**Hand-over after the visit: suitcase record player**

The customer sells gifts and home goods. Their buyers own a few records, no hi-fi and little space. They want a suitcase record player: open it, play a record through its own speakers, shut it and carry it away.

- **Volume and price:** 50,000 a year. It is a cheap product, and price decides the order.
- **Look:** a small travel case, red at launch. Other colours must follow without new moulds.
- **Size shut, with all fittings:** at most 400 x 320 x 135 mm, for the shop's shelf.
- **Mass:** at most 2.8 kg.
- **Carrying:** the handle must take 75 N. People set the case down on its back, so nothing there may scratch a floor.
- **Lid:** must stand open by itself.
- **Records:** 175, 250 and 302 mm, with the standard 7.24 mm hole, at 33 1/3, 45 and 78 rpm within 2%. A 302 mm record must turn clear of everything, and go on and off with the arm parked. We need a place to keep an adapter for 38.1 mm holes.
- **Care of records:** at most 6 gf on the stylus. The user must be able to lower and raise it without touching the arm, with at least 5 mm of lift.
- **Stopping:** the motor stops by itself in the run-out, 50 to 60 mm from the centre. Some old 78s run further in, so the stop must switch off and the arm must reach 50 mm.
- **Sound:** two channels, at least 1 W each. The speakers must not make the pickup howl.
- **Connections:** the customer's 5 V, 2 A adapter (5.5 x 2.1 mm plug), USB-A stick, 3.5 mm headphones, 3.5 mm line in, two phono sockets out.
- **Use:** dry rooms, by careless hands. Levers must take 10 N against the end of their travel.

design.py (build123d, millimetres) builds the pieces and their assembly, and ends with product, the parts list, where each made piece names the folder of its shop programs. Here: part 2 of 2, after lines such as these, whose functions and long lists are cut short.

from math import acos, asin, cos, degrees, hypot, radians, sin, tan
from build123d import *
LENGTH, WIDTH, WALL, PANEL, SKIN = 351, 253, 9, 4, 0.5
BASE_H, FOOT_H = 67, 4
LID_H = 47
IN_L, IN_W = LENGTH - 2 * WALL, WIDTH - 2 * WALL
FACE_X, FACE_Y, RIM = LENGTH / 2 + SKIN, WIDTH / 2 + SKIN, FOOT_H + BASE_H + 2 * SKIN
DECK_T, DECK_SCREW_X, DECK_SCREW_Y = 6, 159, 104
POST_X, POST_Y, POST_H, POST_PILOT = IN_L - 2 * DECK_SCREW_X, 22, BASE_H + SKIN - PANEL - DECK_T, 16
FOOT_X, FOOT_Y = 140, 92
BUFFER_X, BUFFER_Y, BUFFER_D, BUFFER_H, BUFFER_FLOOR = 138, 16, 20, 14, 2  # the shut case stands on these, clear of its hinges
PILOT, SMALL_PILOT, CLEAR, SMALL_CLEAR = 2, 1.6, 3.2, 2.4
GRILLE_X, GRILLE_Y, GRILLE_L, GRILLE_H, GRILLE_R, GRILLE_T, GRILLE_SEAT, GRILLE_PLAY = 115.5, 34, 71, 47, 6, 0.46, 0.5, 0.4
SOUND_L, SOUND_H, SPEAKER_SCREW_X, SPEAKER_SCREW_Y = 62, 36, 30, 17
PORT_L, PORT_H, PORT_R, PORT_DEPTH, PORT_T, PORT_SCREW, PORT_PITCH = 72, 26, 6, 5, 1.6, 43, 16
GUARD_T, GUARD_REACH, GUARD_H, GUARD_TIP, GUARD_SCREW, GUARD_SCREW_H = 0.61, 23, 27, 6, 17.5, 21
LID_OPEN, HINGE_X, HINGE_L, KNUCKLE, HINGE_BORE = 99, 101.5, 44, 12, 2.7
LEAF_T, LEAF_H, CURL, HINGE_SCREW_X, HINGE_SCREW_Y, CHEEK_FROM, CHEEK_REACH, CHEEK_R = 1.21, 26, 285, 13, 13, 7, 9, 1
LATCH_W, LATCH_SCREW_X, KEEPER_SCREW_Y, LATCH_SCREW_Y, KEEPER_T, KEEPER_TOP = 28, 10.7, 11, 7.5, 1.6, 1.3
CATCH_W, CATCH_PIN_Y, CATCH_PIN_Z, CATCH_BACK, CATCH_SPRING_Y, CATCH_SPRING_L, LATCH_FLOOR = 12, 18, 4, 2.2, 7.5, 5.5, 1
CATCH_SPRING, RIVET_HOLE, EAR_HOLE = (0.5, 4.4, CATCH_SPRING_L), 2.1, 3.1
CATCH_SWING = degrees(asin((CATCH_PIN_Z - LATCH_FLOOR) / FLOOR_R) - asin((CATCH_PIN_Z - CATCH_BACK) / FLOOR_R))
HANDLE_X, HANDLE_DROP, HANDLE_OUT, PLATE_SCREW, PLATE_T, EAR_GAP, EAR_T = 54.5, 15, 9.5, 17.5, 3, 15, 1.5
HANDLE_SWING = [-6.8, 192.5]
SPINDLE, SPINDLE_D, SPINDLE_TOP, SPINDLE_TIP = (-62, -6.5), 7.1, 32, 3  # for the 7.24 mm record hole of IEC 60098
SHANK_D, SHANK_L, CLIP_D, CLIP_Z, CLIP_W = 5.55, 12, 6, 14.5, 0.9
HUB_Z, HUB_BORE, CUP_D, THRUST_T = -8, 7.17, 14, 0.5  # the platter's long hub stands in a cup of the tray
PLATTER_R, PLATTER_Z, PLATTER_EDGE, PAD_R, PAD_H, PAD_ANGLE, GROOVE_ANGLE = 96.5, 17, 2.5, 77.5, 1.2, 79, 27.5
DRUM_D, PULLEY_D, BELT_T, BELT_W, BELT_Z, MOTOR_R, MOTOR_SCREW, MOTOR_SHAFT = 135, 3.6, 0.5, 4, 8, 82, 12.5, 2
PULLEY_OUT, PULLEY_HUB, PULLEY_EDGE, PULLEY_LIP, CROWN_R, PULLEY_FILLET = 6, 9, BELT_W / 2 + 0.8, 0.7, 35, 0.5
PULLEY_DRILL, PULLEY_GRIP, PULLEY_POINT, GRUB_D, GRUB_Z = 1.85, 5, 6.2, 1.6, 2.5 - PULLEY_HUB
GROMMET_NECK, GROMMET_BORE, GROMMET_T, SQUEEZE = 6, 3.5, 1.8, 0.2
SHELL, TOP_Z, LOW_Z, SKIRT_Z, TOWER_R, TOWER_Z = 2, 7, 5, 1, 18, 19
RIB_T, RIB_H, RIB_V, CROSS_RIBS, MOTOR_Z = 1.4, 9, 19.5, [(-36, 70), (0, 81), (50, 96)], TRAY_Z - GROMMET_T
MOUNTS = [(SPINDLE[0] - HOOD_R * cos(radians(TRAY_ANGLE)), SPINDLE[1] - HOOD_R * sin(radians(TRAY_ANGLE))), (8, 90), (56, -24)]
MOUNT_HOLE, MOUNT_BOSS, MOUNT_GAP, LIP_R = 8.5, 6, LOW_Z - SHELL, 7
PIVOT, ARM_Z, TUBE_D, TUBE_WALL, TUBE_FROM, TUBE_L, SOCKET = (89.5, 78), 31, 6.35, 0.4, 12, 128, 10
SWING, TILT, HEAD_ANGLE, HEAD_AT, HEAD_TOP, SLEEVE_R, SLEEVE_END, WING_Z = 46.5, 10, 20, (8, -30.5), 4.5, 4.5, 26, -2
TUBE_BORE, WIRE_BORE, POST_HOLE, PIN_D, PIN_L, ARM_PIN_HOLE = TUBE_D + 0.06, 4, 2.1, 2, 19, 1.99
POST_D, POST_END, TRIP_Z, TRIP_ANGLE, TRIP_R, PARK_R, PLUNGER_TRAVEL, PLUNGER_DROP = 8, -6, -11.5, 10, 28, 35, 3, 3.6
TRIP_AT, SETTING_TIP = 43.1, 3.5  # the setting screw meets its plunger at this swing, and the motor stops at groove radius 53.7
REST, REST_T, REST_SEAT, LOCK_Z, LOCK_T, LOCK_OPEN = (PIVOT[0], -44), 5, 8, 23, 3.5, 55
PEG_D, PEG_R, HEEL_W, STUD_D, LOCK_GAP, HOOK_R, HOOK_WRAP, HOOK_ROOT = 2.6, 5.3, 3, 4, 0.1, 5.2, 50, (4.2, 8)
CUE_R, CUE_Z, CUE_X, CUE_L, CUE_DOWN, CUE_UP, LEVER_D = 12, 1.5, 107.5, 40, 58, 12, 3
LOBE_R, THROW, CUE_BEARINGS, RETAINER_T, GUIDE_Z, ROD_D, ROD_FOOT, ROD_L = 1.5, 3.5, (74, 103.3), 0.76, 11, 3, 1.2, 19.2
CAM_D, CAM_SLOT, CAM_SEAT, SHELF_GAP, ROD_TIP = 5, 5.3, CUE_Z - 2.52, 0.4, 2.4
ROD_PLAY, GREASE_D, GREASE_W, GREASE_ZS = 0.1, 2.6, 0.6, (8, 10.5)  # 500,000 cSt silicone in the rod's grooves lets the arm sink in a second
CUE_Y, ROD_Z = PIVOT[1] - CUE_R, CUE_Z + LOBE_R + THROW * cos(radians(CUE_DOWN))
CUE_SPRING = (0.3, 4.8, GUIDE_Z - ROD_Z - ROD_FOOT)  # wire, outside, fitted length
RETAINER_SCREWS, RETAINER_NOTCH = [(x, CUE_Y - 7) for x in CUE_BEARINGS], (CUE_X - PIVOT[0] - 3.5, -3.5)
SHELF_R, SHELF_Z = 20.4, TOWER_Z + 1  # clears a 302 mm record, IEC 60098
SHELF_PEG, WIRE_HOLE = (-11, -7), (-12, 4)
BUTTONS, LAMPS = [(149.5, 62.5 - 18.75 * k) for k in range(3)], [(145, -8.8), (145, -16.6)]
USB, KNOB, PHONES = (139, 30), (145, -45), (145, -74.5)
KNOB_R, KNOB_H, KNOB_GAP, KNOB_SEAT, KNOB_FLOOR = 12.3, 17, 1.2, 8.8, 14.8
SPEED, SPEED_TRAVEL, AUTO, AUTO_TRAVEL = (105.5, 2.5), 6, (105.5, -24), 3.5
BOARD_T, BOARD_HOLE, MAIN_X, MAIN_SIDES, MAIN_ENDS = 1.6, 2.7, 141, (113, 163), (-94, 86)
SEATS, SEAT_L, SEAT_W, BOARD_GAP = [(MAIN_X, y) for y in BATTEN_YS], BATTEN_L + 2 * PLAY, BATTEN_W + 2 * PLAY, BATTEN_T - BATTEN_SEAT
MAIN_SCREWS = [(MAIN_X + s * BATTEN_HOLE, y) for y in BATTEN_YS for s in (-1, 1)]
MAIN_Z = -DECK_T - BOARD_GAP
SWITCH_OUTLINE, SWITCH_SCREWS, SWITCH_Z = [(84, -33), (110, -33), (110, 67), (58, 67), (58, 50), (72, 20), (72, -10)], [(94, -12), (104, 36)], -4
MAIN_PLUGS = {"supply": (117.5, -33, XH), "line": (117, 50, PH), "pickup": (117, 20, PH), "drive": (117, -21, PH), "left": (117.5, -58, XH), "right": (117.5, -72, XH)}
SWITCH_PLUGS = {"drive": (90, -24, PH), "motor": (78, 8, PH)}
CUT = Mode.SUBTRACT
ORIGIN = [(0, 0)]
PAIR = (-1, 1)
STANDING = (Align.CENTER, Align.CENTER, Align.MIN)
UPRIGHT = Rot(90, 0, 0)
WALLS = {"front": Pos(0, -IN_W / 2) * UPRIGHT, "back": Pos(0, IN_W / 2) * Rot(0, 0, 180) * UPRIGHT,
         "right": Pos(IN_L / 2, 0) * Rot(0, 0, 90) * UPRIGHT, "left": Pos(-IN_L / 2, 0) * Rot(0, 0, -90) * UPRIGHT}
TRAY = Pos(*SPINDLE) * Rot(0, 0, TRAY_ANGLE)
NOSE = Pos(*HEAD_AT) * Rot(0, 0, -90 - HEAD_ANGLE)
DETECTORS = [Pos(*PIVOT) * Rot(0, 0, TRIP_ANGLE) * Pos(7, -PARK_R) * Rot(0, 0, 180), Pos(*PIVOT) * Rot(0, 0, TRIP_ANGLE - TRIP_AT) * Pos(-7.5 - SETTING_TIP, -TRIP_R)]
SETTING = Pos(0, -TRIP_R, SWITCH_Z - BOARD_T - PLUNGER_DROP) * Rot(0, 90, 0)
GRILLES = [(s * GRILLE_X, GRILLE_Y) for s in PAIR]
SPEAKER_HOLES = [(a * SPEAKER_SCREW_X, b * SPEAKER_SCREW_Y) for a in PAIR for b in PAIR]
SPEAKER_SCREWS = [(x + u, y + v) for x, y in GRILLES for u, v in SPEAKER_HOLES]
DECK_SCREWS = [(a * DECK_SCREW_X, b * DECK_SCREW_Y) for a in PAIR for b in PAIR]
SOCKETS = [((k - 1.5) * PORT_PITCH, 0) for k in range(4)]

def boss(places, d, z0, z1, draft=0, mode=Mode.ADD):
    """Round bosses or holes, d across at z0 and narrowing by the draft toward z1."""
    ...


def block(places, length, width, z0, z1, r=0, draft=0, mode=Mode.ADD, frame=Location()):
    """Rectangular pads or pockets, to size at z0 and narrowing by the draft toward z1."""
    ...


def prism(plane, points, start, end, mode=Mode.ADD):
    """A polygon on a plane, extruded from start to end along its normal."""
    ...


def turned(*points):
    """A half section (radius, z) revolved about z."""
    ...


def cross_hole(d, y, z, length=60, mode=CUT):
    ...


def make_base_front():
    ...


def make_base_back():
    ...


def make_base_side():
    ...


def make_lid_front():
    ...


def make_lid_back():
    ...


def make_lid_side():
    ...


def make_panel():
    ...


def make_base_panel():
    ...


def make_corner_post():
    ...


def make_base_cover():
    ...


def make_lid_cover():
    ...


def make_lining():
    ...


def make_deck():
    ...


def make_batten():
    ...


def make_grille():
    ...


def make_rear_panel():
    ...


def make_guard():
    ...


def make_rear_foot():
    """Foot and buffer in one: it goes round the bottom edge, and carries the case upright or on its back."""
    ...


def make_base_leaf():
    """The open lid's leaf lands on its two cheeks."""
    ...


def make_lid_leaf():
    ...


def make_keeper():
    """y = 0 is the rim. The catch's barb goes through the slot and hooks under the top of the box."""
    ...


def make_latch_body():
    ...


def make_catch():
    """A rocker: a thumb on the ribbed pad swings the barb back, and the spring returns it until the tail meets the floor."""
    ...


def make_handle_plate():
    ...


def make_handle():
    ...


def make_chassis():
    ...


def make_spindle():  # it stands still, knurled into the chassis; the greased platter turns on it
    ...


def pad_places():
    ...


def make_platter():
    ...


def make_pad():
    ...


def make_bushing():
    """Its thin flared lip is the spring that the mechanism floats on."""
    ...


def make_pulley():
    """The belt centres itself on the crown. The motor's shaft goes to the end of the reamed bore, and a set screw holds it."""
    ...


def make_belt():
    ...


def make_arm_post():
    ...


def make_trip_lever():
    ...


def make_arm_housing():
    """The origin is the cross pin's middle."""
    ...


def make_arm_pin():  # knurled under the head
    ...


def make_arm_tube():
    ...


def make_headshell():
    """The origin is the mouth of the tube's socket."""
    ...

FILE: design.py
def make_arm_rest():
    """Stands in its own xy plane; y is the height above the deck."""
    with BuildPart() as rest:
        with BuildSketch():
            side = [(REST_T / 2, LOW_Z - SHELL), (REST_T / 2, REST_SEAT), (3.5, REST_SEAT), (REST_T / 2, PLATTER_Z), (REST_T / 2, LOCK_Z - 1), (5, ARM_Z - 3), (5, ARM_Z)]
            Polygon(*side, *[(-x, y) for x, y in side[::-1]])
            with Locations((0, ARM_Z + 0.1)):
                Circle(TUBE_D / 2 + 0.1, mode=CUT)
        extrude(amount=REST_T / 2, both=True)
        boss([(0, LOCK_Z)], STUD_D, REST_T / 2, REST_T / 2 + LOCK_T + 2 * LOCK_GAP, 0.5)
        boss([(0, LOCK_Z)], 1.8, -REST_T / 2, REST_T + LOCK_T, mode=CUT)
        boss([(0, LOCK_Z - PEG_R)], PEG_D, 0, REST_T / 2 + LOCK_GAP + 1.8, 1)
    return rest.part


def make_arm_lock():
    """A hook that snaps over the tube, with a finger tail and two heels that stop it on the rest's peg."""
    centre, wrap, heel = ARM_Z - LOCK_Z, radians(HOOK_WRAP), degrees(asin((HEEL_W + PEG_D) / 2 / PEG_R))
    with BuildPart() as lock:
        with BuildSketch() as outline:
            with Locations((0, centre)):
                Circle(HOOK_R)
                Circle(TUBE_D / 2, mode=CUT)
            Polygon((0, centre), (-centre * tan(wrap), 2 * centre), (-centre, 0), (centre, 0), (centre, centre - 3), mode=CUT)
            fillet(outline.vertices().sort_by(Axis.X)[:2], 0.5)
            Circle(STUD_D / 2 + 1.5)
            Polygon((1.3, 2.4), (3.1, 1.4), (5, centre - 1.4), (3.1, centre - 0.7))
            Polygon((0, centre + 4), (0, centre + HOOK_R), (6, centre + HOOK_R), (13.5, centre + 3.6), (13.5, centre + 2), (6, centre + 3.2), (2, centre + 3.2))
            for angle in (LOCK_OPEN + heel, -heel):
                Rectangle(5.6, HEEL_W, rotation=angle - 90, align=(Align.MIN, Align.CENTER))
            Circle(STUD_D / 2 + 0.08, mode=CUT)
        extrude(amount=LOCK_T)
    return lock.part


def make_cue_cam():
    """Shaft along x with the lobe at the origin; the lobe and the lever's socket point along z."""
    x = CUE_X - PIVOT[0]
    with BuildPart() as cam:
        with Locations((CUE_BEARINGS[0] - PIVOT[0] - 2, 0, 0)):
            Cylinder(CAM_D / 2, CUE_X - CUE_BEARINGS[0], rotation=(0, 90, 0), align=STANDING)
        with Locations((x, 0, 0)):
            Cylinder(3.3, 6.2, rotation=(0, 90, 0))
        block(ORIGIN, 3, 2 * LOBE_R, 0, THROW)
        cross_hole(2 * LOBE_R, 0, THROW, 3, Mode.ADD)
        boss([(x, 0)], LEVER_D - 0.06, -3.3, 3.3, mode=CUT)
    return cam.part


LEVER = [(0, -3), (LEVER_D / 2 - 0.3, -3), (LEVER_D / 2, -2.5), (LEVER_D / 2, CUE_L - 2.5), (2.2, CUE_L - 2), (2.2, CUE_L - 0.8), (1.4, CUE_L), (0, CUE_L)]


def make_cue_lever():
    return make_round(*LEVER)


def make_cue_retainer():
    with BuildPart() as retainer:
        block([(sum(CUE_BEARINGS) / 2 - PIVOT[0], -3.5)], CUE_BEARINGS[1] - CUE_BEARINGS[0] + 6, 15, 0, RETAINER_T, 2)
        with Locations(RETAINER_NOTCH):  # room for the cam's hub
            Box(10, 10, RETAINER_T, align=Align.MIN, mode=CUT)
        boss([(x - PIVOT[0], y - CUE_Y) for x, y in RETAINER_SCREWS], SMALL_CLEAR, 0, RETAINER_T, mode=CUT)
    return retainer.part


ROD_SHOULDER = SHELF_Z - ROD_Z
ROD = [(0, 0), (3.2, 0), (3.5, 0.3), (3.5, ROD_FOOT), (ROD_D / 2, ROD_FOOT), (ROD_D / 2, ROD_SHOULDER), (ROD_TIP / 2, ROD_SHOULDER),
       (ROD_TIP / 2, ROD_L - 0.3), (ROD_TIP / 2 - 0.3, ROD_L), (0, ROD_L)]


def make_cue_rod():
    """A piston in its greased guide: the cam only lets it go, and it sinks at its own pace."""
    with BuildPart() as rod:
        turned(*ROD)
        add([Pos(0, 0, z) * make_ring(GREASE_D, 2 * ROD_D, GREASE_W) for z in GREASE_ZS], mode=CUT)
    return rod.part


def make_spring(wire, outside, fitted):
    return make_ring(outside - 2 * wire, outside, fitted)


def make_cue_shelf():
    """Its curved rib stands just under the arm's sleeve through the whole swing."""
    z, rib = SHELF_Z, ARM_Z - SLEEVE_R - SHELF_GAP
    with BuildPart() as shelf:
        with BuildSketch(Plane.XZ.rotated((0, 0, 190))):
            Polygon((9.5, z), (SHELF_R, z), (SHELF_R - 0.2, rib), (SHELF_R - 1.5, rib), (SHELF_R - 1.7, z + 1.8), (9.5, z + 1.8))
        revolve(axis=Axis.Z, revolution_arc=110)
        boss([(0, -CUE_R)], 6, z, ROD_Z + ROD_L, 1)
        boss([(0, -CUE_R)], ROD_TIP - 0.04, z, ROD_Z + ROD_L, mode=CUT)
        boss([SHELF_PEG], 2.5, z, z - 6, 0.5)
    return shelf.part


# ---- Controls and boards

def make_knob():
    with BuildPart() as knob:
        turned((0, KNOB_H), (10.2, KNOB_H - 0.4), (10.7, KNOB_H - 0.9), (11, 5.8), (KNOB_R - 0.2, 5), (KNOB_R, KNOB_GAP), (KNOB_R - 1.8, KNOB_GAP), (9.2, 5.5), (8.9, KNOB_FLOOR), (4.7, KNOB_FLOOR), (4.5, KNOB_SEAT), (0, KNOB_SEAT))
        boss(ORIGIN, 5.9, KNOB_SEAT, KNOB_FLOOR, mode=CUT)  # for a potentiometer's 6 mm knurled split shaft
    return knob.part


def board(outline, holes):
    with BuildPart() as laminate:
        prism(Plane.XY, outline, 0, BOARD_T)
        boss(holes, BOARD_HOLE, 0, BOARD_T, mode=CUT)
    return laminate.part


MAIN_OUTLINE = [(MAIN_SIDES[i], MAIN_ENDS[j]) for i, j in ((0, 0), (1, 0), (1, 1), (0, 1))]


def make_main_board():
    with BuildPart() as main:
        add(board(MAIN_OUTLINE, MAIN_SCREWS))
        with BuildSketch():  # slots for the USB socket's shell
            with Locations(Pos(*USB) * Pos(0, 6.57), Pos(*USB) * Pos(0, -6.57), Pos(*USB) * Pos(-4.18, 0) * Rot(0, 0, 90)):
                SlotOverall(2.3, 1.3)
        extrude(amount=BOARD_T, mode=CUT)
    return main.part


def make_switch_board():
    return board(SWITCH_OUTLINE, SWITCH_SCREWS)


# ---- Bought parts

def make_screw(d, length, head_d, head_h):
    with BuildPart() as screw:
        turned((0, -length), (0.3, -length), (d / 2, 0.8 * d - length), (d / 2, 0), (head_d / 2, 0), (head_d / 2, head_h / 2), (head_d / 3, head_h), (0, head_h))
        for size in ((d, d / 4), (d / 4, d)):
            block(ORIGIN, *size, head_h / 2, head_h, mode=CUT)
    return screw.part


def make_ring(bore, outside, height):
    with BuildPart() as ring:
        boss(ORIGIN, outside, 0, height)
        if bore:
            boss(ORIGIN, bore, 0, height, mode=CUT)
    return ring.part

def make_nut(d, flats, height):
    with BuildPart() as nut:
        with BuildSketch():
            RegularPolygon(flats / 2, 6, major_radius=False)
            Circle(d / 2, mode=CUT)
        extrude(amount=height)
    return nut.part


def make_lock_nut():
    with BuildPart() as nut:
        add(make_nut(3, 5.5, 2.4))
        add(make_ring(3, 5.2, 4))
    return nut.part


def make_round(*points):
    with BuildPart() as part:
        turned(*points)
    return part.part


def make_rivet(d, grip):
    head = [(d / 2, 0), (0.875 * d, 0), (0.6 * d, 0.45 * d), (0, 0.6 * d)]
    return make_round(*head, *[(r, -grip - z) for r, z in head[::-1]])


def make_clip():
    with BuildPart() as clip:
        add(make_ring(CLIP_D, 12, 0.7))
        block([(5, 0)], 10, 5.2, 0, 0.7, mode=CUT)
    return clip.part


def make_speaker():
    with BuildPart() as speaker:
        block(ORIGIN, 70, 42, 0, 1, 4)
        for inset, depth, mode in ((0, 11, Mode.ADD), (2, 9, CUT)):
            for z, length, width in ((0, SOUND_L, SOUND_H), (depth, 28, 24)):
                with BuildSketch(Plane.XY.offset(z)):
                    Ellipse(length / 2 - inset, width / 2 - inset)
            loft(mode=mode)
        boss(ORIGIN, 26, 11, 20)
        block([(0, -15)], 14, 6, 11, 12)
        boss(SPEAKER_HOLES, SMALL_CLEAR, 0, 1, mode=CUT)
    return speaker.part


def make_motor():
    with BuildPart() as motor:
        boss(ORIGIN, 33, 0, -25)
        boss(ORIGIN, 7, 0, 1.5)
        block([(19, 0)], 8, 14, -25, -23.8)
        boss(ORIGIN, MOTOR_SHAFT + 0.05, 1.5, -10, mode=CUT)
        boss([(0, s * MOTOR_SCREW) for s in PAIR], 2.5, 0, -4.5, mode=CUT)
    return motor.part


def make_motor_shaft():
    with BuildPart() as shaft:
        boss(ORIGIN, MOTOR_SHAFT - 0.01, -10, BELT_Z - MOTOR_Z - PULLEY_HUB + PULLEY_GRIP)
    return shaft.part


def make_set_screw():
    with BuildPart() as screw:
        turned((0, -2), (0.6, -2), (GRUB_D / 2, -1.8), (GRUB_D / 2, 0), (0, 0))
        with BuildSketch():
            RegularPolygon(0.35, 6, major_radius=False)
        extrude(amount=-0.8, mode=CUT)
    return screw.part


def make_grommet():
    top = SHELL / 2 + GROMMET_T + SQUEEZE
    half = [(GROMMET_NECK / 2, SHELL / 2), (4.5, SHELL / 2), (4.5, top - 1), (3.3, top), (2.7, top), (GROMMET_BORE / 2, top - 0.8)]
    return make_round(*half, *[(r, -z) for r, z in half[::-1]])


def make_motor_screw():  # its shoulder seats on the motor and sets the grommet's squeeze
    shoulder = SHELL + 2 * GROMMET_T
    with BuildPart() as screw:
        add(Pos(0, 0, shoulder) * make_screw(2.5, shoulder + 3.5, 8, 1.6))
        boss(ORIGIN, 2.5, 0, -3.5)
        boss(ORIGIN, GROMMET_BORE, 0, shoulder)
    return screw.part


def make_buffer():
    r = BUFFER_D / 2
    return make_round((1.5, 0), (r, 0), (r - 1.5, BUFFER_H - 1), (r - 2.5, BUFFER_H), (4, BUFFER_H), (4, BUFFER_FLOOR), (1.5, BUFFER_FLOOR))


def make_cartridge():
    with BuildPart() as cartridge:
        block([(15, 0)], 22, 8, -1.5, -6.5)
        block([(0.5, 0)], 7, 8, -1.5, -3.5)
        block([(9, 0)], 10, 7.8, -1.5, 0)
        block([(28, 0)], 4, 4.5, -3.5, -6.5)
        boss(ORIGIN, SMALL_CLEAR, -1.5, -3.5, mode=CUT)
    return cartridge.part

def make_stylus():
    with BuildPart() as stylus:
        block([(20.5, 0)], 23, 11.6, -6.5, -9.8, 1)
        block([(19, s * 4.9) for s in PAIR], 20, 1.8, -6.5, -5)
        block([(23, 0)], 12, 4.5, -6.5, -9.8, mode=CUT)
        prism(Plane.XZ, [(16, -8), (26.5, -9.6), (26, -11), (25.5, -10.2), (16, -8.8)], -0.4, 0.4)
    return stylus.part


def make_case(length, width, height, pocket):
    """The body of a board switch; its moving part runs in the pocket (length, width, depth)."""
    with BuildPart() as case:
        block(ORIGIN, length, width, 0, height)
        block(ORIGIN, *pocket[:2], height, height - pocket[2], mode=CUT)
    return case.part


def make_slider():
    with BuildPart() as slider:
        block(ORIGIN, 4, 4, 4, TOP_Z + 2 - SWITCH_Z)
        block([(0, s) for s in PAIR], 4, 0.6, TOP_Z + 2 - SWITCH_Z, TOP_Z + 2.4 - SWITCH_Z)
    return slider.part


def make_detector():
    with BuildPart() as detector:
        block(ORIGIN, 8, 5, 0, -6)
        with Locations((4, 0, -PLUNGER_DROP)):
            Cylinder(1.05, 14, rotation=(0, 90, 0), mode=CUT)
    return detector.part


def make_pot():
    with BuildPart() as pot:
        block(ORIGIN, 10, 11, 0, BOARD_GAP - 0.5)
        boss(ORIGIN, 7, 0, BOARD_GAP + 5)
        boss(ORIGIN, 6.1, 4, BOARD_GAP + 5, mode=CUT)
    return pot.part


def make_pot_shaft():
    with BuildPart() as shaft:
        boss(ORIGIN, 6, MAIN_Z + 4, KNOB_FLOOR)
        block(ORIGIN, 8, 1, 6, KNOB_FLOOR, mode=CUT)
    return shaft.part


def make_usb():  # USB-A receptacle: 12.5 x 5.12 inside
    with BuildPart() as usb:
        block(ORIGIN, 5.72, 13.1, 0, -MAIN_Z, 0.8)
        block(ORIGIN, 5.12, 12.5, 6, -MAIN_Z, 0.5, mode=CUT)
        block([(1, 0)], 1.84, 11.1, 6, -MAIN_Z - 0.4)
    return usb.part


def make_phone_socket():  # for a 3.5 mm plug, IEC 60603-11
    with BuildPart() as socket:
        block(ORIGIN, 10, 10, 0, BOARD_GAP - 0.5)
        boss(ORIGIN, 7, 0, 1 - MAIN_Z)
        boss(ORIGIN, 3.6, 1.5, 1 - MAIN_Z, mode=CUT)
    return socket.part


def make_lamp():
    with BuildPart() as lamp:
        block([(s * 1.27, 0) for s in PAIR], 0.5, 0.5, 0, BOARD_GAP - 1)
        turned((0, BOARD_GAP - 1), (1.9, BOARD_GAP - 1), (1.9, BOARD_GAP), (1.5, BOARD_GAP), (1.5, -MAIN_Z - 0.8), (0.8, -MAIN_Z + 0.2), (0, -MAIN_Z + 0.4))
    return lamp.part


if __name__ == "__main__":
    hinge_at = (0, FACE_Y + HINGE_BORE / 2 + LEAF_T, RIM)
    opened = Pos(hinge_at) * Rot(-LID_OPEN, 0, 0) * Pos(hinge_at).inverse()
    base, lid = Pos(0, 0, FOOT_H + SKIN), opened * Pos(0, 0, RIM + SKIN + LID_H) * Rot(0, 180, 0)
    deck, front = Pos(0, 0, RIM), Pos(0, -FACE_Y, RIM) * UPRIGHT
    latch, port = opened * front, base * WALLS["back"] * Pos(0, GRILLE_Y, WALL + SKIN)
    flip, along_x = Rot(180, 0, 0), Rot(0, 90, 0)
    base_leaves = [Pos(s * HINGE_X, *hinge_at[1:]) * Rot(0, 0, 180) * UPRIGHT for s in PAIR]
    lid_leaves = [opened * place * Rot(0, 0, 180) for place in base_leaves]
    corners = [Rot(0, 0, 90 * k) * Pos(*((-FACE_X, -FACE_Y), (-FACE_Y, -FACE_X))[k % 2], -SKIN) for k in range(4)]
    guards = [box * corner for box in (base, lid) for corner in corners]
    guard_screws = [guard * place for guard in guards for place in (Pos(GUARD_SCREW, -GUARD_T, GUARD_SCREW_H) * UPRIGHT, Pos(-GUARD_T, GUARD_SCREW, GUARD_SCREW_H) * Rot(0, -90, 0))]
    plates = [front * Pos(s * HANDLE_X, -HANDLE_DROP) for s in PAIR]
    bolts = [plate * Pos(s * PLATE_SCREW, 0) for plate in plates for s in PAIR]
    buffers = [box * WALLS["back"] * Pos(s * BUFFER_X, BUFFER_Y, WALL + SKIN) for box in (base, lid) for s in PAIR]
    mounts = [deck * Pos(x, y, -DECK_T) for x, y in MOUNTS]
    spindle, motor = deck * Pos(*SPINDLE), deck * TRAY * Pos(MOTOR_R, 0, MOTOR_Z)
    pulley = motor * Pos(0, 0, BELT_Z - MOTOR_Z)
    pivot, rest = deck * Pos(*PIVOT), deck * Pos(*REST) * UPRIGHT
    lock, trip = rest * Pos(0, LOCK_Z, REST_T / 2 + LOCK_GAP), pivot * Rot(0, 0, TRIP_ANGLE)
    arm, cue = pivot * Pos(0, 0, ARM_Z), deck * Pos(PIVOT[0], CUE_Y)
    head, cam = arm * Pos(0, SOCKET - TUBE_FROM - TUBE_L), cue * Pos(0, 0, CUE_Z) * Rot(CUE_DOWN, 0, 0)
    main, switches = deck * Pos(0, 0, MAIN_Z), deck * Pos(0, 0, SWITCH_Z)
    detectors = [switches * Pos(0, 0, -BOARD_T) * place for place in DETECTORS]
    sockets = [port * Pos(x, y, PORT_T - PORT_DEPTH) for x, y in SOCKETS]
    small, slim = [make_screw(2.2, length, 4.2, 1.8) for length in (6.5, 9.5)]
    medium, long = [make_screw(2.9, length, 5.5, 2.4) for length in (9.5, 19)]
    base_side, lid_side, post, guard, grille = make_base_side(), make_lid_side(), make_corner_post(), make_guard(), make_grille()
    base_leaf, lid_leaf, plate, speaker, pad, bushing = make_base_leaf(), make_lid_leaf(), make_handle_plate(), make_speaker(), make_pad(), make_bushing()
    plunger = along_x * make_ring(0, 2, 5.5)

    assembly = Compound(children=[
        base * WALLS["front"] * make_base_front(),  # Base front-1
        base * WALLS["back"] * make_base_back(),  # Base back-1
        *[base * WALLS[side] * base_side for side in ("left", "right")],  # Base side
        lid * WALLS["front"] * make_lid_front(),  # Lid front-1
        lid * WALLS["back"] * make_lid_back(),  # Lid back-1
        *[lid * WALLS[side] * lid_side for side in ("left", "right")],  # Lid side
        base * make_base_panel(),  # Base panel-1
        lid * make_panel(),  # Lid panel-1
        *[base * Pos(a * (IN_L - POST_X) / 2, b * (IN_W - POST_Y) / 2, PANEL) * Rot(0, 0, 90 - 90 * b) * post for a in PAIR for b in PAIR],  # Corner post
        base * make_base_cover(),  # Base cover-1
        lid * make_lid_cover(),  # Lid cover-1
        lid * Pos(0, 0, PANEL) * make_lining(),  # Lining-1
        *[place * guard for place in guards],  # Guard
        *[place * medium for place in guard_screws],  # Guard screw
        *[Pos(s * FOOT_X, -FOOT_Y, FOOT_H) * make_round((0, 0), (8, 0), (6.7, -FOOT_H), (0, -FOOT_H)) for s in PAIR],  # Foot
        *[place * make_rear_foot() for place in buffers[:2]],  # Rear foot
        *[place * make_buffer() for place in buffers[2:]],  # Buffer
        *[place * Pos(0, 0, BUFFER_FLOOR) * medium for place in buffers],  # Buffer screw
        *[place * base_leaf for place in base_leaves],  # Base leaf
        *[place * lid_leaf for place in lid_leaves],  # Lid leaf
        *[place * along_x * Pos(0, 0, HINGE_L / 2) * make_rivet(2.5, HINGE_L) for place in base_leaves],  # Hinge pin
        *[place * Pos(s * HINGE_SCREW_X, -HINGE_SCREW_Y, -HINGE_BORE / 2) * medium for place in base_leaves + lid_leaves for s in PAIR],  # Hinge screw
        front * make_keeper(),  # Keeper-1
        latch * make_latch_body(),  # Latch body-1
        latch * make_catch(),  # Catch-1
        latch * Pos(9, CATCH_PIN_Y, CATCH_PIN_Z) * along_x * make_rivet(2, 18),  # Catch pin-1
        latch * Pos(0, CATCH_SPRING_Y, LATCH_FLOOR) * make_spring(*CATCH_SPRING),  # Catch spring-1
        *[place * Pos(s * LATCH_SCREW_X, y, KEEPER_T) * slim for place, y in ((front, -KEEPER_SCREW_Y), (latch, LATCH_SCREW_Y)) for s in PAIR],  # Latch screw
        *[place * plate for place in plates],  # Handle plate
        front * Pos(0, -HANDLE_DROP, HANDLE_OUT) * make_handle(),  # Handle-1
        *[place * Pos(EAR_GAP / 2 + EAR_T, 0, HANDLE_OUT) * along_x * make_rivet(3, EAR_GAP + 2 * EAR_T) for place in plates],  # Handle pin
        *[place * Pos(0, 0, PLATE_T) * make_screw(3, 20, 5.6, 2.4) for place in bolts],  # Handle bolt
        *[place * Pos(0, 0, -SKIN - WALL) * flip * make_ring(3.2, 7, 0.5) for place in bolts],  # Handle washer
        *[place * Pos(0, 0, -SKIN - WALL - 0.5) * flip * make_lock_nut() for place in bolts],  # Handle nut
        *[base * WALLS["front"] * Pos(x, y, WALL - GRILLE_SEAT) * grille for x, y in GRILLES],  # Grille
        *[base * WALLS["front"] * Pos(x, y) * Rot(0, 180, 0) * speaker for x, y in GRILLES],  # Speaker
        *[base * WALLS["front"] * Pos(x, y, -1) * flip * small for x, y in SPEAKER_SCREWS],  # Speaker screw
        port * make_rear_panel(),  # Rear panel-1
        *[port * Pos(s * PORT_SCREW, 0, PORT_T) * medium for s in PAIR],  # Panel screw
        sockets[0] * make_round((0, -13), (3.25, -13), (3.25, -8), (4, -8), (4, 0), (5, 0), (5, 2), (2.8, 2), (2.8, -7), (0, -7)),  # Supply socket-1
        sockets[0] * Pos(0, 0, -PORT_T) * flip * make_nut(8, 13, 4),  # Supply nut-1
        sockets[1] * make_round((0, -16), (2.5, -16), (2.5, -7), (3, -7), (3, 0), (4, 0), (4, 2), (1.8, 2), (1.8, -13), (0, -13)),  # Line socket-1
        *[place * make_round((0, -13), (2, -13), (2, -7), (3, -7), (3, 0), (5, 0), (5, 1), (4.15, 1), (4.15, 8), (1.6, 8), (1.6, -4), (0, -4)) for place in sockets[2:]],  # Phono socket
        *[place * Pos(0, 0, -PORT_T) * flip * make_nut(6, 10, 3) for place in sockets[1:]],  # Socket nut
        deck * make_deck(),  # Deck-1
        *[deck * Pos(x, y) * long for x, y in DECK_SCREWS],  # Deck screw
        *[place * end * bushing for end in (Pos(0, 0, DECK_T), flip) for place in mounts],  # Bushing
        *[place * Pos(0, 0, -MOUNT_GAP) * flip * make_ring(3.2, 15, 0.8) for place in mounts],  # Mount washer
        *[place * Pos(0, 0, -MOUNT_GAP - 0.8) * flip * medium for place in mounts],  # Mount screw
        deck * make_chassis(),  # Chassis-1
        spindle * make_spindle(),  # Spindle-1
        spindle * Pos(0, 0, HUB_Z) * make_ring(7.3, 11, THRUST_T),  # Thrust washer-1
        spindle * make_platter(),  # Platter-1
        *[spindle * Pos(x, y, PLATTER_Z) * pad for x, y in pad_places()],  # Pad
        spindle * Pos(0, 0, CLIP_Z) * make_clip(),  # Clip-1
        motor * make_motor(),  # Motor-1
        motor * make_motor_shaft(),  # Motor shaft-1
        *[motor * Pos(0, s * MOTOR_SCREW, GROMMET_T + SHELL / 2) * make_grommet() for s in PAIR],  # Grommet
        *[motor * Pos(0, s * MOTOR_SCREW) * make_motor_screw() for s in PAIR],  # Motor screw
        pulley * make_pulley(),  # Pulley-1
        pulley * Pos(PULLEY_OUT / 2, 0, GRUB_Z) * along_x * make_set_screw(),  # Pulley screw-1
        deck * TRAY * Pos(0, 0, BELT_Z) * make_belt(),  # Belt-1
        pivot * make_arm_post(),  # Arm post-1
        trip * make_trip_lever(),  # Trip lever-1
        pivot * Pos(0, 0, TRIP_Z) * flip * make_ring(2.4, 8, 0.5),  # Trip washer-1
        pivot * Pos(0, 0, TRIP_Z - 0.5) * flip * small,  # Trip screw-1
        trip * SETTING * Pos(0, 0, 6.5 - SETTING_TIP) * small,  # Setting screw-1
        arm * make_arm_housing(),  # Arm housing-1
        arm * Pos(PIN_L / 2, 0, 0) * along_x * make_arm_pin(),  # Arm pin-1
        arm * Pos(0, -TUBE_FROM) * UPRIGHT * make_arm_tube(),  # Arm tube-1
        head * make_headshell(),  # Headshell-1
        head * NOSE * make_cartridge(),  # Cartridge-1
        head * NOSE * make_stylus(),  # Stylus-1
        head * NOSE * Pos(0, 0, -3.5) * flip * small,  # Cartridge screw-1
        rest * make_arm_rest(),  # Arm rest-1
        lock * make_arm_lock(),  # Arm lock-1
        lock * Pos(0, 0, LOCK_T + LOCK_GAP) * make_ring(2.7, 6, 0.5),  # Lock washer-1
        lock * Pos(0, 0, LOCK_T + LOCK_GAP + 0.5) * small,  # Lock screw-1
        cam * make_cue_cam(),  # Cue cam-1
        cam * Pos(CUE_X - PIVOT[0], 0) * make_cue_lever(),  # Cue lever-1
        cue * Pos(0, 0, CAM_SEAT - RETAINER_T) * make_cue_retainer(),  # Cue retainer-1

        *[deck * Pos(x, y, CAM_SEAT - RETAINER_T) * flip * small for x, y in RETAINER_SCREWS],  # Retainer screw
        cue * Pos(0, 0, ROD_Z) * make_cue_rod(),  # Cue rod-1
        cue * Pos(0, 0, ROD_Z + ROD_FOOT) * make_spring(*CUE_SPRING),  # Cue spring-1
        pivot * make_cue_shelf(),  # Cue shelf-1
        switches * Pos(0, 0, -BOARD_T) * make_switch_board(),  # Switch board-1
        *[switches * Pos(x, y, -BOARD_T) * flip * small for x, y in SWITCH_SCREWS],  # Switch board screw
        switches * Pos(*SPEED) * make_case(6, SPEED_TRAVEL + 10, 7, (4.1, SPEED_TRAVEL + 4, 3)),  # Speed switch-1
        switches * Pos(*SPEED) * Pos(0, -SPEED_TRAVEL / 2) * make_slider(),  # Speed slider-1
        switches * Pos(*AUTO) * make_case(6, AUTO_TRAVEL + 8, 7, (4.1, AUTO_TRAVEL + 4, 3)),  # Stop switch-1
        switches * Pos(*AUTO) * Pos(0, -AUTO_TRAVEL / 2) * make_slider(),  # Stop slider-1
        *[place * make_detector() for place in detectors],  # Detector
        *[place * Pos(out, 0, -PLUNGER_DROP) * plunger for place, out in zip(detectors, (0, 2))],  # Plunger
        *[main * Pos(x, y) * make_batten() for x, y in SEATS],  # Batten
        main * Pos(0, 0, -BOARD_T) * make_main_board(),  # Main board-1
        *[main * Pos(x, y, -BOARD_T) * flip * slim for x, y in MAIN_SCREWS],  # Main board screw
        *[main * Pos(x, y) * make_case(6, 6, 3.6, (3.6, 3.6, 1.3)) for x, y in BUTTONS],  # Key switch
        *[main * Pos(x, y, 2.6) * make_ring(0, 3.5, 14.4) for x, y in BUTTONS],  # Key
        *[main * Pos(x, y) * make_lamp() for x, y in LAMPS],  # Lamp
        main * Pos(*USB) * make_usb(),  # USB socket-1
        main * Pos(*PHONES) * make_phone_socket(),  # Phone socket-1
        main * Pos(*KNOB) * make_pot(),  # Volume control-1
        deck * Pos(*KNOB) * make_pot_shaft(),  # Volume shaft-1
        deck * Pos(*KNOB) * make_knob(),  # Knob-1
    ])

    def copies(name, count=1, first=1):
        return [f"{name}-{k}" for k in range(first, first + count)]

    def ones(*names):
        return [f"{name}-1" for name in names]

    def at(place, x=0, y=0, z=0):
        return [round(v, 4) for v in (place * Pos(x, y, z)).position]

    def way(place, x=0, y=0, z=1):
        return [round(b - a, 4) for a, b in zip((place * Pos()).position, (place * Pos(x, y, z)).position)]

    def put(names, direction, travel=40):
        return {"put": [names] if isinstance(names, str) else names, "from": direction, "travel": travel}

    def made(material, finish, *names):
        return {name: {"folder": name.lower().replace(" ", "_"), "material": material, "finish": finish} for name in names}

    def bought(what, finish, *names, **more):
        return {name: {"bought": what, "finish": finish, **more} for name in names}

    def joint(name, kind, on, moves, point, axis, span=None, **more):
        return {"name": name, "type": kind, "on": on, "moves": moves, "at": point, "axis": axis, **({"range": span} if span else {}), **more}

    def cable(d, finish, *through):
        return {"d": d, "finish": finish, "through": list(through)}

    UP, DOWN, LEFT, RIGHT, AHEAD, BEHIND = [0, 0, 1], [0, 0, -1], [-1, 0, 0], [1, 0, 0], [0, -1, 0], [0, 1, 0]
    BLACK = "#17181b plastic"

    def plug(frame, place, pin, pins):
        """A pad of a plug under a board."""
        x, y, pitch = place
        return ["base", at(frame, x, y + pitch * (pin - (pins - 1) / 2), -BOARD_T), UP]

    def floor(x, y, direction):
        return ["base", [x, y, 22], direction]

    def lead(end):
        return [end[0], end[1], [-v for v in end[2]]]

    WIRES = ("red rubber", "black rubber", "white rubber", "yellow rubber")
    harness = [
        *[cable(1.2, WIRES[k], ["base", at(sockets[0], 0, 4 * k - 2, -13), AHEAD], floor(70, 84 + 2 * k, RIGHT), floor(130 + 2 * k, 20, AHEAD), plug(main, MAIN_PLUGS["supply"], 2 * k, 3)) for k in (0, 1)],
        *[cable(1.2, WIRES[k % 3], ["base", at(sockets[n], 0, y, z), AHEAD], floor(70, 60 + 2 * k, RIGHT), plug(main, MAIN_PLUGS["line"], k, 7))
          for k, (n, y, z) in enumerate(((1, 1.5, -16), (1, 0, -16), (1, -1.5, -16), (2, 1, -13), (2, -1, -13), (3, 1, -13), (3, -1, -13)))],
        *[cable(1.2, WIRES[k], ["base", at(base * WALLS["front"], x + 10 * k - 5, y - 16, -12), BEHIND], floor(x * 0.8, -84 + 2 * k, RIGHT), floor(102, -76 + 2 * k, RIGHT), plug(main, MAIN_PLUGS[name], k, 2))
          for (x, y), name in zip(GRILLES, ("left", "right")) for k in (0, 1)],
        *[cable(1.2, WIRES[k], lead(plug(main, MAIN_PLUGS["drive"], k, 2)), plug(switches, SWITCH_PLUGS["drive"], k, 2)) for k in (0, 1)],
        *[cable(1.2, WIRES[k], ["base", at(motor, 21, 3 * k - 4.5, -25), DOWN], plug(switches, SWITCH_PLUGS["motor"], k, 4)) for k in range(4)],
        *[cable(0.6, WIRES[k], ["arm", at(head * NOSE, 4, 3.2 * k - 3.2, -0.8), BEHIND], ["arm", at(head, 0.7 * k - 0.7, -SOCKET - 3), BEHIND], ["arm", at(arm, 0.7 * k - 0.7, -9), BEHIND],
                ["arm", at(arm, -9, 0.7 * k - 7, -6), LEFT], ["base", at(pivot, WIRE_HOLE[0], WIRE_HOLE[1] + 0.7 * k - 0.7, TOWER_Z), DOWN],
                ["base", at(pivot, WIRE_HOLE[0], WIRE_HOLE[1] + 0.7 * k - 0.7, -18), DOWN], plug(main, MAIN_PLUGS["pickup"], k, 3)) for k in range(3)],
    ]

    def box_steps(k, frame, name):
        """Glue up the base (k = 1) or the lid (k = 2), wrap it and fit its guards and its rear feet or buffers."""
        steps = [put(f"{name} panel-1", way(frame)), put(f"{name} side-1", way(frame, -1, 0, 0)), put(f"{name} side-2", way(frame, 1, 0, 0)),
                 put(f"{name} front-1", way(frame, 0, -1, 0)), put(f"{name} back-1", way(frame, 0, 1, 0))]
        steps += [put(copies("Corner post", 4), UP, 80)] * (k == 1) + [{"put": [f"{name} cover-1"], "in_place": "wound"}]  # glued flat, then folded round the box
        steps += [put(f"Guard-{n + 1}", way(guards[n], -1, -1, -1)) for n in range(4 * k - 4, 4 * k)]
        steps += [put(f"Guard screw-{n + 1}", way(guard_screws[n]), 15) for n in range(8 * k - 8, 8 * k)]
        return steps + [put(names, way(frame, 0, 1, 0), 25) for names in (copies(("Rear foot", "Buffer")[k - 1], 2), copies("Buffer screw", 2, 2 * k - 1))]

    def unit(name, *steps):
        return {"group": name, "steps": list(steps)}

    product = {
        "name": "Suitcase record player",
        "yearly": 50000,
        "pieces": {
            **made("MDF", "MDF", "Base back", "Base side", "Lid front", "Lid back", "Lid side", "Base panel", "Lid panel"),
            **made("MDF", "#121212 paint", "Base front"),
            **made("MDF", "#2b3036 paint", "Deck"),
            **made("pine", "pine", "Corner post", "Batten"),
            **made("leather", "#d9202b leather", "Base cover", "Lid cover"),  # PVC leatherette
            **made("felt", "#0d070b felt", "Lining"),
            **made("steel DC01", "nickel", "Guard", "Base leaf", "Lid leaf"),
            **made("steel DC01", "#15130f paint", "Grille"),
            **made("galvanised steel DX51D", "zinc steel", "Cue retainer"),
            **made("zinc", "chrome", "Keeper", "Latch body", "Catch", "Handle plate", "Handle"),
            **made("ABS", BLACK, "Rear panel", "Chassis", "Platter", "Arm housing", "Headshell", "Arm rest", "Cue shelf", "Trip lever", "Knob"),
            **made("acetal (POM)", BLACK, "Arm post", "Cue cam", "Arm lock"),
            **made("rubber NR", "black rubber", "Pad", "Bushing", "Rear foot"),
            **made("brass C360", "brass", "Pulley"),
            **made("cold-heading steel C10C", "nickel", "Spindle", "Cue rod"),
            **made("cold-heading steel C10C", "blackened steel", "Arm pin"),
            **made("bolt steel 23MnB4", "blackened steel", "Cue lever"),
            **made("aluminium 6063-T6", "aluminium", "Arm tube"),
            **made("stainless steel 304", "stainless steel", "Cue spring", "Catch spring"),
            **made("FR4", "green", "Main board", "Switch board"),
            **bought("TAPPING 2.9x9.5", "nickel", "Guard screw", "Hinge screw", "Panel screw", "Mount screw", "Buffer screw"),
            **bought("TAPPING 2.9x19", "blackened steel", "Deck screw"),
            **bought("TAPPING 2.2x6.5", "nickel", "Speaker screw", "Trip screw", "Cartridge screw", "Retainer screw", "Switch board screw", "Setting screw"),
            **bought("TAPPING 2.2x6.5", "blackened steel", "Lock screw"),
            **bought("TAPPING 2.2x9.5", "nickel", "Latch screw", "Main board screw"),
            **bought("ISO4026 M1.6x2", "blackened steel", "Pulley screw"),
            **bought("ISO7045 M3x20", "nickel", "Handle bolt"),
            **bought("ISO7089 M3", "zinc steel", "Handle washer"),
            **bought("ISO10511 M3", "zinc steel", "Handle nut"),
            **bought("ISO7089 M2.5", "blackened steel", "Lock washer"),
            **bought("cross-head shoulder screw M2.5, shoulder 3.5 x 5.6", "zinc steel", "Motor screw", material="steel",
                     threads=[{"male": True, "d": 2.5, "pitch": 0.45, "from": [0, 0, 0], "to": [0, 0, -3.5]}]),
            **bought("motor grommet 3.5 x 6 x 9, 30 Shore A", "black rubber", "Grommet", material="rubber"),
            **bought("screw-on rubber buffer 20 x 14", "black rubber", "Buffer", material="rubber"),
            **bought("ISO4035 M8x1", "nickel", "Supply nut"),
            **bought("ISO4035 M6x0.75", "nickel", "Socket nut"),
            **bought(f"RIVET 2.5x{HINGE_L}", "nickel", "Hinge pin"),
            **bought("RIVET 3x18", "nickel", "Handle pin"),
            **bought("RIVET 2x18", "nickel", "Catch pin"),
            **bought("DIN6799 6", "nickel", "Clip"),
            **bought("FOOT 16x4", "black rubber", "Foot"),
            **bought("JACK 5.5x2.1", "nickel", "Supply socket"),
            **bought("washer 3.2 x 15 x 0.8", "zinc steel", "Mount washer", material="steel"),
            **bought("washer 2.4 x 8 x 0.5", "zinc steel", "Trip washer", material="steel"),
            **bought("PTFE washer 7.3 x 11 x 0.5", "white plastic", "Thrust washer", material="PTFE"),
            **bought("flat belt 418 x 4 x 0.5", "black rubber", "Belt", material="rubber"),
            **bought("speaker 70 x 42, 4 ohm 3 W", "blackened steel", "Speaker", grams=45),
            **bought("3.5 mm stereo panel socket", "nickel", "Line socket", grams=3, threads=[{"male": True, "d": 6, "pitch": 0.75, "from": [0, 0, 0], "to": [0, 0, -7]}]),
            **bought("RCA panel socket", "nickel", "Phono socket", grams=3, threads=[{"male": True, "d": 6, "pitch": 0.75, "from": [0, 0, 0], "to": [0, 0, -7]}]),
            **bought("governed DC turntable motor 5 V 0.4 W, 1110 / 1500 / 2600 rpm, 2 mm shaft", "zinc steel", "Motor", grams=55,
                     threads=[{"male": False, "d": 2.5, "pitch": 0.45, "from": [0, s * MOTOR_SCREW, 0], "to": [0, s * MOTOR_SCREW, -4.5]} for s in PAIR]),
            **bought("governed DC turntable motor 5 V 0.4 W, 1110 / 1500 / 2600 rpm, 2 mm shaft", "steel", "Motor shaft", material="steel"),
            **bought("ceramic stereo cartridge with stylus", "dark grey plastic", "Cartridge", grams=1.6),
            **bought("ceramic stereo cartridge with stylus", "#e9a9b0 plastic", "Stylus", grams=0.6),
            **bought("slide switch, 3 positions, with detents", BLACK, "Speed switch", "Speed slider", grams=1),
            **bought("slide switch, 2 positions, with detents", BLACK, "Stop switch", "Stop slider", grams=1),
            **bought("detector switch, normally closed, 0.5 A, sprung, 0.1 N, opens after 0.3 of its 3 mm travel", BLACK, "Detector", "Plunger", material="PA6"),
            **bought("tactile switch 6 x 6 x 17", BLACK, "Key switch", "Key", grams=0.3),
            **bought("red LED 3 mm, 2 V 3 mA", "#b04038 plastic", "Lamp", grams=0.2),
            **bought("USB-A socket, upright", "nickel", "USB socket", grams=2),
            **bought("3.5 mm stereo socket with two break contacts, upright", BLACK, "Phone socket", grams=2),
            **bought("dual potentiometer 50k with switch 3 A, 6 mm knurled split shaft", "zinc steel", "Volume control", "Volume shaft", grams=4),
        },
        "bodies": {
            "base": ["Base front-1"],
            "lid": [*ones("Lid front", "Lid back", "Lid cover", "Lining", "Latch body", "Catch pin", "Catch spring"), "Lid panel-1", *copies("Lid side", 2), *copies("Lid leaf", 2),
                    *copies("Guard", 4, 5), *copies("Guard screw", 8, 9), *copies("Hinge screw", 4, 5), *copies("Latch screw", 2, 3), *copies("Buffer", 2), *copies("Buffer screw", 2, 3)],
            "catch": ["Catch-1"], "handle": ["Handle-1"], "platter": ["Platter-1", *copies("Pad", 3)], "rotor": ones("Motor shaft", "Pulley", "Pulley screw"),
            "post": ones("Arm post", "Trip lever", "Trip washer", "Trip screw", "Setting screw"),
            "arm": ones("Arm housing", "Arm pin", "Arm tube", "Headshell", "Cartridge", "Stylus", "Cartridge screw"),
            "lock": ["Arm lock-1"], "cue lever": ones("Cue cam", "Cue lever"), "shelf": ones("Cue rod", "Cue shelf"), "knob": ones("Volume shaft", "Knob"),
            "speed slider": ["Speed slider-1"], "stop slider": ["Stop slider-1"],
            **{f"plunger {k}": [f"Plunger-{k}"] for k in (1, 2)}, **{f"key {k}": [f"Key-{k}"] for k in (1, 2, 3)},
        },
        "joins": [
            *[[a, b, "glue"] for name in ("Base", "Lid") for a in ones(f"{name} front", f"{name} back") for b in [*copies(f"{name} side", 2), f"{name} panel-1", f"{name} cover-1"]],
            *[[a, b, "glue"] for name in ("Base", "Lid") for a in copies(f"{name} side", 2) for b in (f"{name} panel-1", f"{name} cover-1")],
            *[[f"Corner post-{k + 1}", wall, "glue"] for k in range(4) for wall in (f"Base side-{k // 2 + 1}", ("Base front-1", "Base back-1")[k % 2])],
            ["Base panel-1", "Base cover-1", "glue"], ["Lid panel-1", "Lid cover-1", "glue"], ["Lining-1", "Lid panel-1", "glue"], ["Lining-1", "Lid cover-1", "glue"],
            *[[name, "Base cover-1", "glue"] for name in copies("Foot", 2)], *[[name, "Base front-1", "glue"] for name in copies("Grille", 2)],
            *[[name, "Deck-1", "glue"] for name in copies("Batten", 3)], *[[name, "Chassis-1", "press"] for name in copies("Grommet", 2)],
            *[[name, "Platter-1", "press"] for name in copies("Pad", 3)],  # tight, and barbed under the platter
            ["Spindle-1", "Chassis-1", "press"], ["Arm pin-1", "Arm housing-1", "press"],
            ["Arm tube-1", "Arm housing-1", "glue"], ["Arm tube-1", "Headshell-1", "glue"], ["Arm rest-1", "Chassis-1", "glue"],
            ["Cue shelf-1", "Cue rod-1", "press"], ["Cue lever-1", "Cue cam-1", "press"], ["Knob-1", "Volume shaft-1", "press"],
            *[[name, "Switch board-1", "solder"] for name in ones("Speed switch", "Stop switch") + copies("Detector", 2)],
            *[[name, "Main board-1", "solder"] for name in ones("USB socket", "Phone socket", "Volume control") + copies("Key switch", 3) + copies("Lamp", 2)],
        ],
        "joints": [
            joint("lid", "hinge", "base", "lid", hinge_at, RIGHT, [0, LID_OPEN], after={"catch": CATCH_SWING}),
            joint("catch", "hinge", "lid", "catch", at(latch, 0, CATCH_PIN_Y, CATCH_PIN_Z), RIGHT, [0, CATCH_SWING]),
            joint("handle", "hinge", "base", "handle", at(front, 0, -HANDLE_DROP, HANDLE_OUT), LEFT, HANDLE_SWING, holds_by="hand"),
            joint("motor", "hinge", "base", "rotor", at(motor), DOWN),
            joint("platter", "hinge", "base", "platter", at(spindle), DOWN),
            joint("lock", "hinge", "base", "lock", at(rest, 0, LOCK_Z), BEHIND, [0, LOCK_OPEN], holds_by=ones("Arm lock", "Arm tube")),
            joint("cue", "hinge", "base", "cue lever", at(cue, z=CUE_Z), LEFT, [0, CUE_DOWN + CUE_UP], after={"lock": LOCK_OPEN}),
            joint("shelf", "slide", "base", "shelf", at(cue), UP, [0, THROW * (1 - cos(radians(CUE_DOWN)))]),
            joint("swing", "hinge", "base", "post", at(pivot), DOWN, [0, SWING], after={"lock": LOCK_OPEN, "cue": CUE_DOWN + CUE_UP}),
            joint("tilt", "hinge", "post", "arm", at(arm), LEFT, [0, TILT], after={"lock": LOCK_OPEN}),  # 0 is on the rest or a record; off both it sinks 1.2 degrees more
            *[joint(f"detector {k + 1}", "slide", "base", f"plunger {k + 1}", at(place, z=-PLUNGER_DROP), way(place, -1, 0, 0), [out - 2, out + PLUNGER_TRAVEL - 2])
              for k, (place, out) in enumerate(zip(detectors, (0, 2)))],
            joint("volume", "hinge", "base", "knob", at(deck, *KNOB), DOWN, [0, 300], holds_by=ones("Volume shaft", "Volume control")),
            joint("speed", "slide", "base", "speed slider", at(deck, *SPEED), BEHIND, [0, SPEED_TRAVEL], holds_by=ones("Speed slider", "Speed switch")),
            joint("auto stop", "slide", "base", "stop slider", at(deck, *AUTO), BEHIND, [0, AUTO_TRAVEL], holds_by=ones("Stop slider", "Stop switch")),
            *[joint(f"key {k + 1}", "slide", "base", f"key {k + 1}", at(deck, x, y), DOWN, [0, 0.3]) for k, (x, y) in enumerate(BUTTONS)],
        ],
        "limbs": [{"name": "hook", "of": "Arm lock-1", "box": [[-HOOK_R, HOOK_ROOT[1], -1], [15, 15, LOCK_T + 1]], "at": at(lock, *HOOK_ROOT, LOCK_T / 2), "axis": BEHIND, "range": [0, 7]}],
        "stops": [{"joint": name, "at": value, "between": ones(a, b)} for name, value, a, b in (
            ("lid", 0, "Lid leaf", "Base leaf"), ("lid", LID_OPEN, "Lid cover", "Base cover"), ("catch", 0, "Catch", "Latch body"), ("catch", CATCH_SWING, "Catch", "Latch body"),
            ("lock", 0, "Arm lock", "Arm rest"), ("lock", LOCK_OPEN, "Arm lock", "Arm rest"), ("cue", 0, "Cue lever", "Chassis"), ("cue", CUE_DOWN + CUE_UP, "Cue lever", "Chassis"),
            ("swing", 0, "Arm post", "Chassis"), ("swing", SWING, "Arm post", "Chassis"), ("tilt", TILT, "Arm housing", "Arm post"),
            ("handle", HANDLE_SWING[0], "Handle", "Base cover"), ("handle", HANDLE_SWING[1], "Handle", "Handle plate"))],
        "couples": [{"follows": "platter", "drive": "motor", "between": ones("Platter", "Pulley"), "belt": "Belt-1"}],
        "followers": [{"joint": "shelf", "between": ones("Cue rod", "Cue cam"), "toward": -1}, {"joint": "tilt", "between": ones("Arm housing", "Cue shelf"), "toward": -1},
                      {"joint": "hook", "between": ["hook", "Arm tube-1"], "toward": -1},
                      *[{"joint": f"detector {k}", "between": [f"Plunger-{k}", by], "toward": -1} for k, by in enumerate(ones("Trip lever", "Setting screw"), 1)]],
        "springs": [{"copy": "Cue spring-1", "from": ["shelf", at(cue, z=ROD_Z + ROD_FOOT)], "to": ["base", at(cue, z=GUIDE_Z)]},
                    {"copy": "Catch spring-1", "from": ["lid", at(latch, 0, CATCH_SPRING_Y, LATCH_FLOOR)], "to": ["catch", at(latch, 0, CATCH_SPRING_Y, LATCH_FLOOR + CATCH_SPRING_L)]}],
        "cables": harness,
        "carries": [{"on": ["Platter-1"], "newtons": 2}],
        "spec": {"volts": 5, "watts": 10, "size": [358, None, None], "grams": 2530, "loads": [{"on": "Handle-1", "newtons": 75, "way": AHEAD}]},
        "order": [
            *box_steps(1, base, "Base"), put(copies("Foot", 2), DOWN), put(copies("Grille", 2), AHEAD),
            put("Keeper-1", AHEAD), put(copies("Latch screw", 2), AHEAD),
            unit("handle", put("Handle-1", UP), put(copies("Handle plate", 2), BEHIND), put("Handle pin-1", LEFT), put("Handle pin-2", RIGHT)), put("@handle", AHEAD),
            put(copies("Handle bolt", 4), AHEAD), put(copies("Handle washer", 4), BEHIND, 15), put(copies("Handle nut", 4), BEHIND, 15),
            put(copies("Speaker", 2), BEHIND), put(copies("Speaker screw", 8), BEHIND, 30),
            unit("rear panel", put("Rear panel-1", UP), put(ones("Supply socket", "Line socket") + copies("Phono socket", 2), BEHIND), put(["Supply nut-1", *copies("Socket nut", 3)], AHEAD)),
            put("@rear panel", BEHIND), put(copies("Panel screw", 2), BEHIND),

            unit("deck", put("Deck-1", UP), put(copies("Batten", 3), DOWN), put(copies("Bushing", 3), UP),
                 unit("mechanism", put("Chassis-1", UP), put("Spindle-1", UP), put(copies("Grommet", 2), UP),
                      unit("motor", put(ones("Motor", "Motor shaft"), UP), put("Pulley-1", UP), put("Pulley screw-1", way(pulley, 1, 0, 0), 10)), put("@motor", DOWN), put(copies("Motor screw", 2), UP),
                      put("Cue spring-1", DOWN), put("Cue rod-1", DOWN), put("Cue shelf-1", UP),
                      put("Cue cam-1", DOWN), put("Cue retainer-1", DOWN), put(copies("Retainer screw", 2), DOWN), put("Cue lever-1", way(cam), 20),
                      unit("arm", put("Arm post-1", UP), put("Arm housing-1", UP), put("Arm pin-1", RIGHT), put("Arm tube-1", AHEAD),
                           unit("rest", put("Arm rest-1", UP), *[put(name, AHEAD, 15) for name in ones("Arm lock", "Lock washer", "Lock screw")]), put("@rest", AHEAD),
                           put("Headshell-1", AHEAD), put(ones("Cartridge", "Stylus"), DOWN), put("Cartridge screw-1", DOWN)),
                      put("@arm", UP, 60),
                      unit("switch board", put("Switch board-1", UP), put(ones("Speed switch", "Speed slider"), UP), put(ones("Stop switch", "Stop slider"), UP),
                           *[put([f"Detector-{k}", f"Plunger-{k}"], DOWN) for k in (1, 2)]),
                      put("@switch board", DOWN), put(copies("Switch board screw", 2), DOWN),
                      unit("trip", put("Trip lever-1", UP), put("Setting screw-1", way(trip * SETTING), 15)), put("@trip", DOWN), put("Trip washer-1", DOWN), put("Trip screw-1", DOWN),
                      put("Thrust washer-1", UP), unit("platter", put("Platter-1", UP), put(copies("Pad", 3), UP)), put("@platter", UP),
                      {"put": ["Belt-1"], "in_place": "wound"}, put("Clip-1", LEFT, 8)),  # the belt goes on round drum and peg, and a turn of the platter lays it on the pulley
                 put("@mechanism", UP, 60), put(copies("Bushing", 3, 4), DOWN), put(copies("Mount washer", 3), DOWN), put(copies("Mount screw", 3), DOWN),
                 unit("main board", put("Main board-1", UP), put(ones("USB socket", "Phone socket") + copies("Lamp", 2), UP), put(ones("Volume control", "Volume shaft"), UP),
                      *[put([f"Key switch-{k}", f"Key-{k}"], UP) for k in (1, 2, 3)]),
                 put("@main board", DOWN), put(copies("Main board screw", 6), DOWN), put("Knob-1", UP)),
            put("@deck", UP, 80), put(copies("Deck screw", 4), UP),
            *[step for k, side in ((1, LEFT), (2, RIGHT)) for step in (
                unit(f"hinge {k}", put(f"Base leaf-{k}", UP), put(f"Lid leaf-{k}", UP), put(f"Hinge pin-{k}", side, 60)), put(f"@hinge {k}", BEHIND))],
            put(copies("Hinge screw", 4), BEHIND, 15),
            unit("lid", *box_steps(2, lid, "Lid"), put("Lining-1", way(lid), 60),
                 unit("latch", put("Latch body-1", UP), put("Catch spring-1", way(latch)), put("Catch-1", way(latch)), put("Catch pin-1", RIGHT)),
                 put("@latch", way(latch)), put(copies("Latch screw", 2, 3), way(latch))),
            put("@lid", way(lid_leaves[0], z=-1)), put(copies("Hinge screw", 4, 5), way(lid_leaves[0]), 15),
        ],
        "show": [{"move": {"volume": 150, "lock": LOCK_OPEN}, "seconds": 0.7}, {"light": True, "seconds": 0.2}, {"move": {"cue": CUE_DOWN + CUE_UP}, "seconds": 0.6},
                 {"move": {"swing": 14, "motor": 2700}, "seconds": 0.6}, {"move": {"cue": 0, "motor": 6800}, "seconds": 0.6, "steady": True},
                 {"move": {"swing": 44, "motor": 27100}, "seconds": 3, "steady": True}, {"move": {"cue": CUE_DOWN + CUE_UP}, "seconds": 0.5}, {"move": {"swing": 0, "motor": 30000}, "seconds": 0.7}],
    }
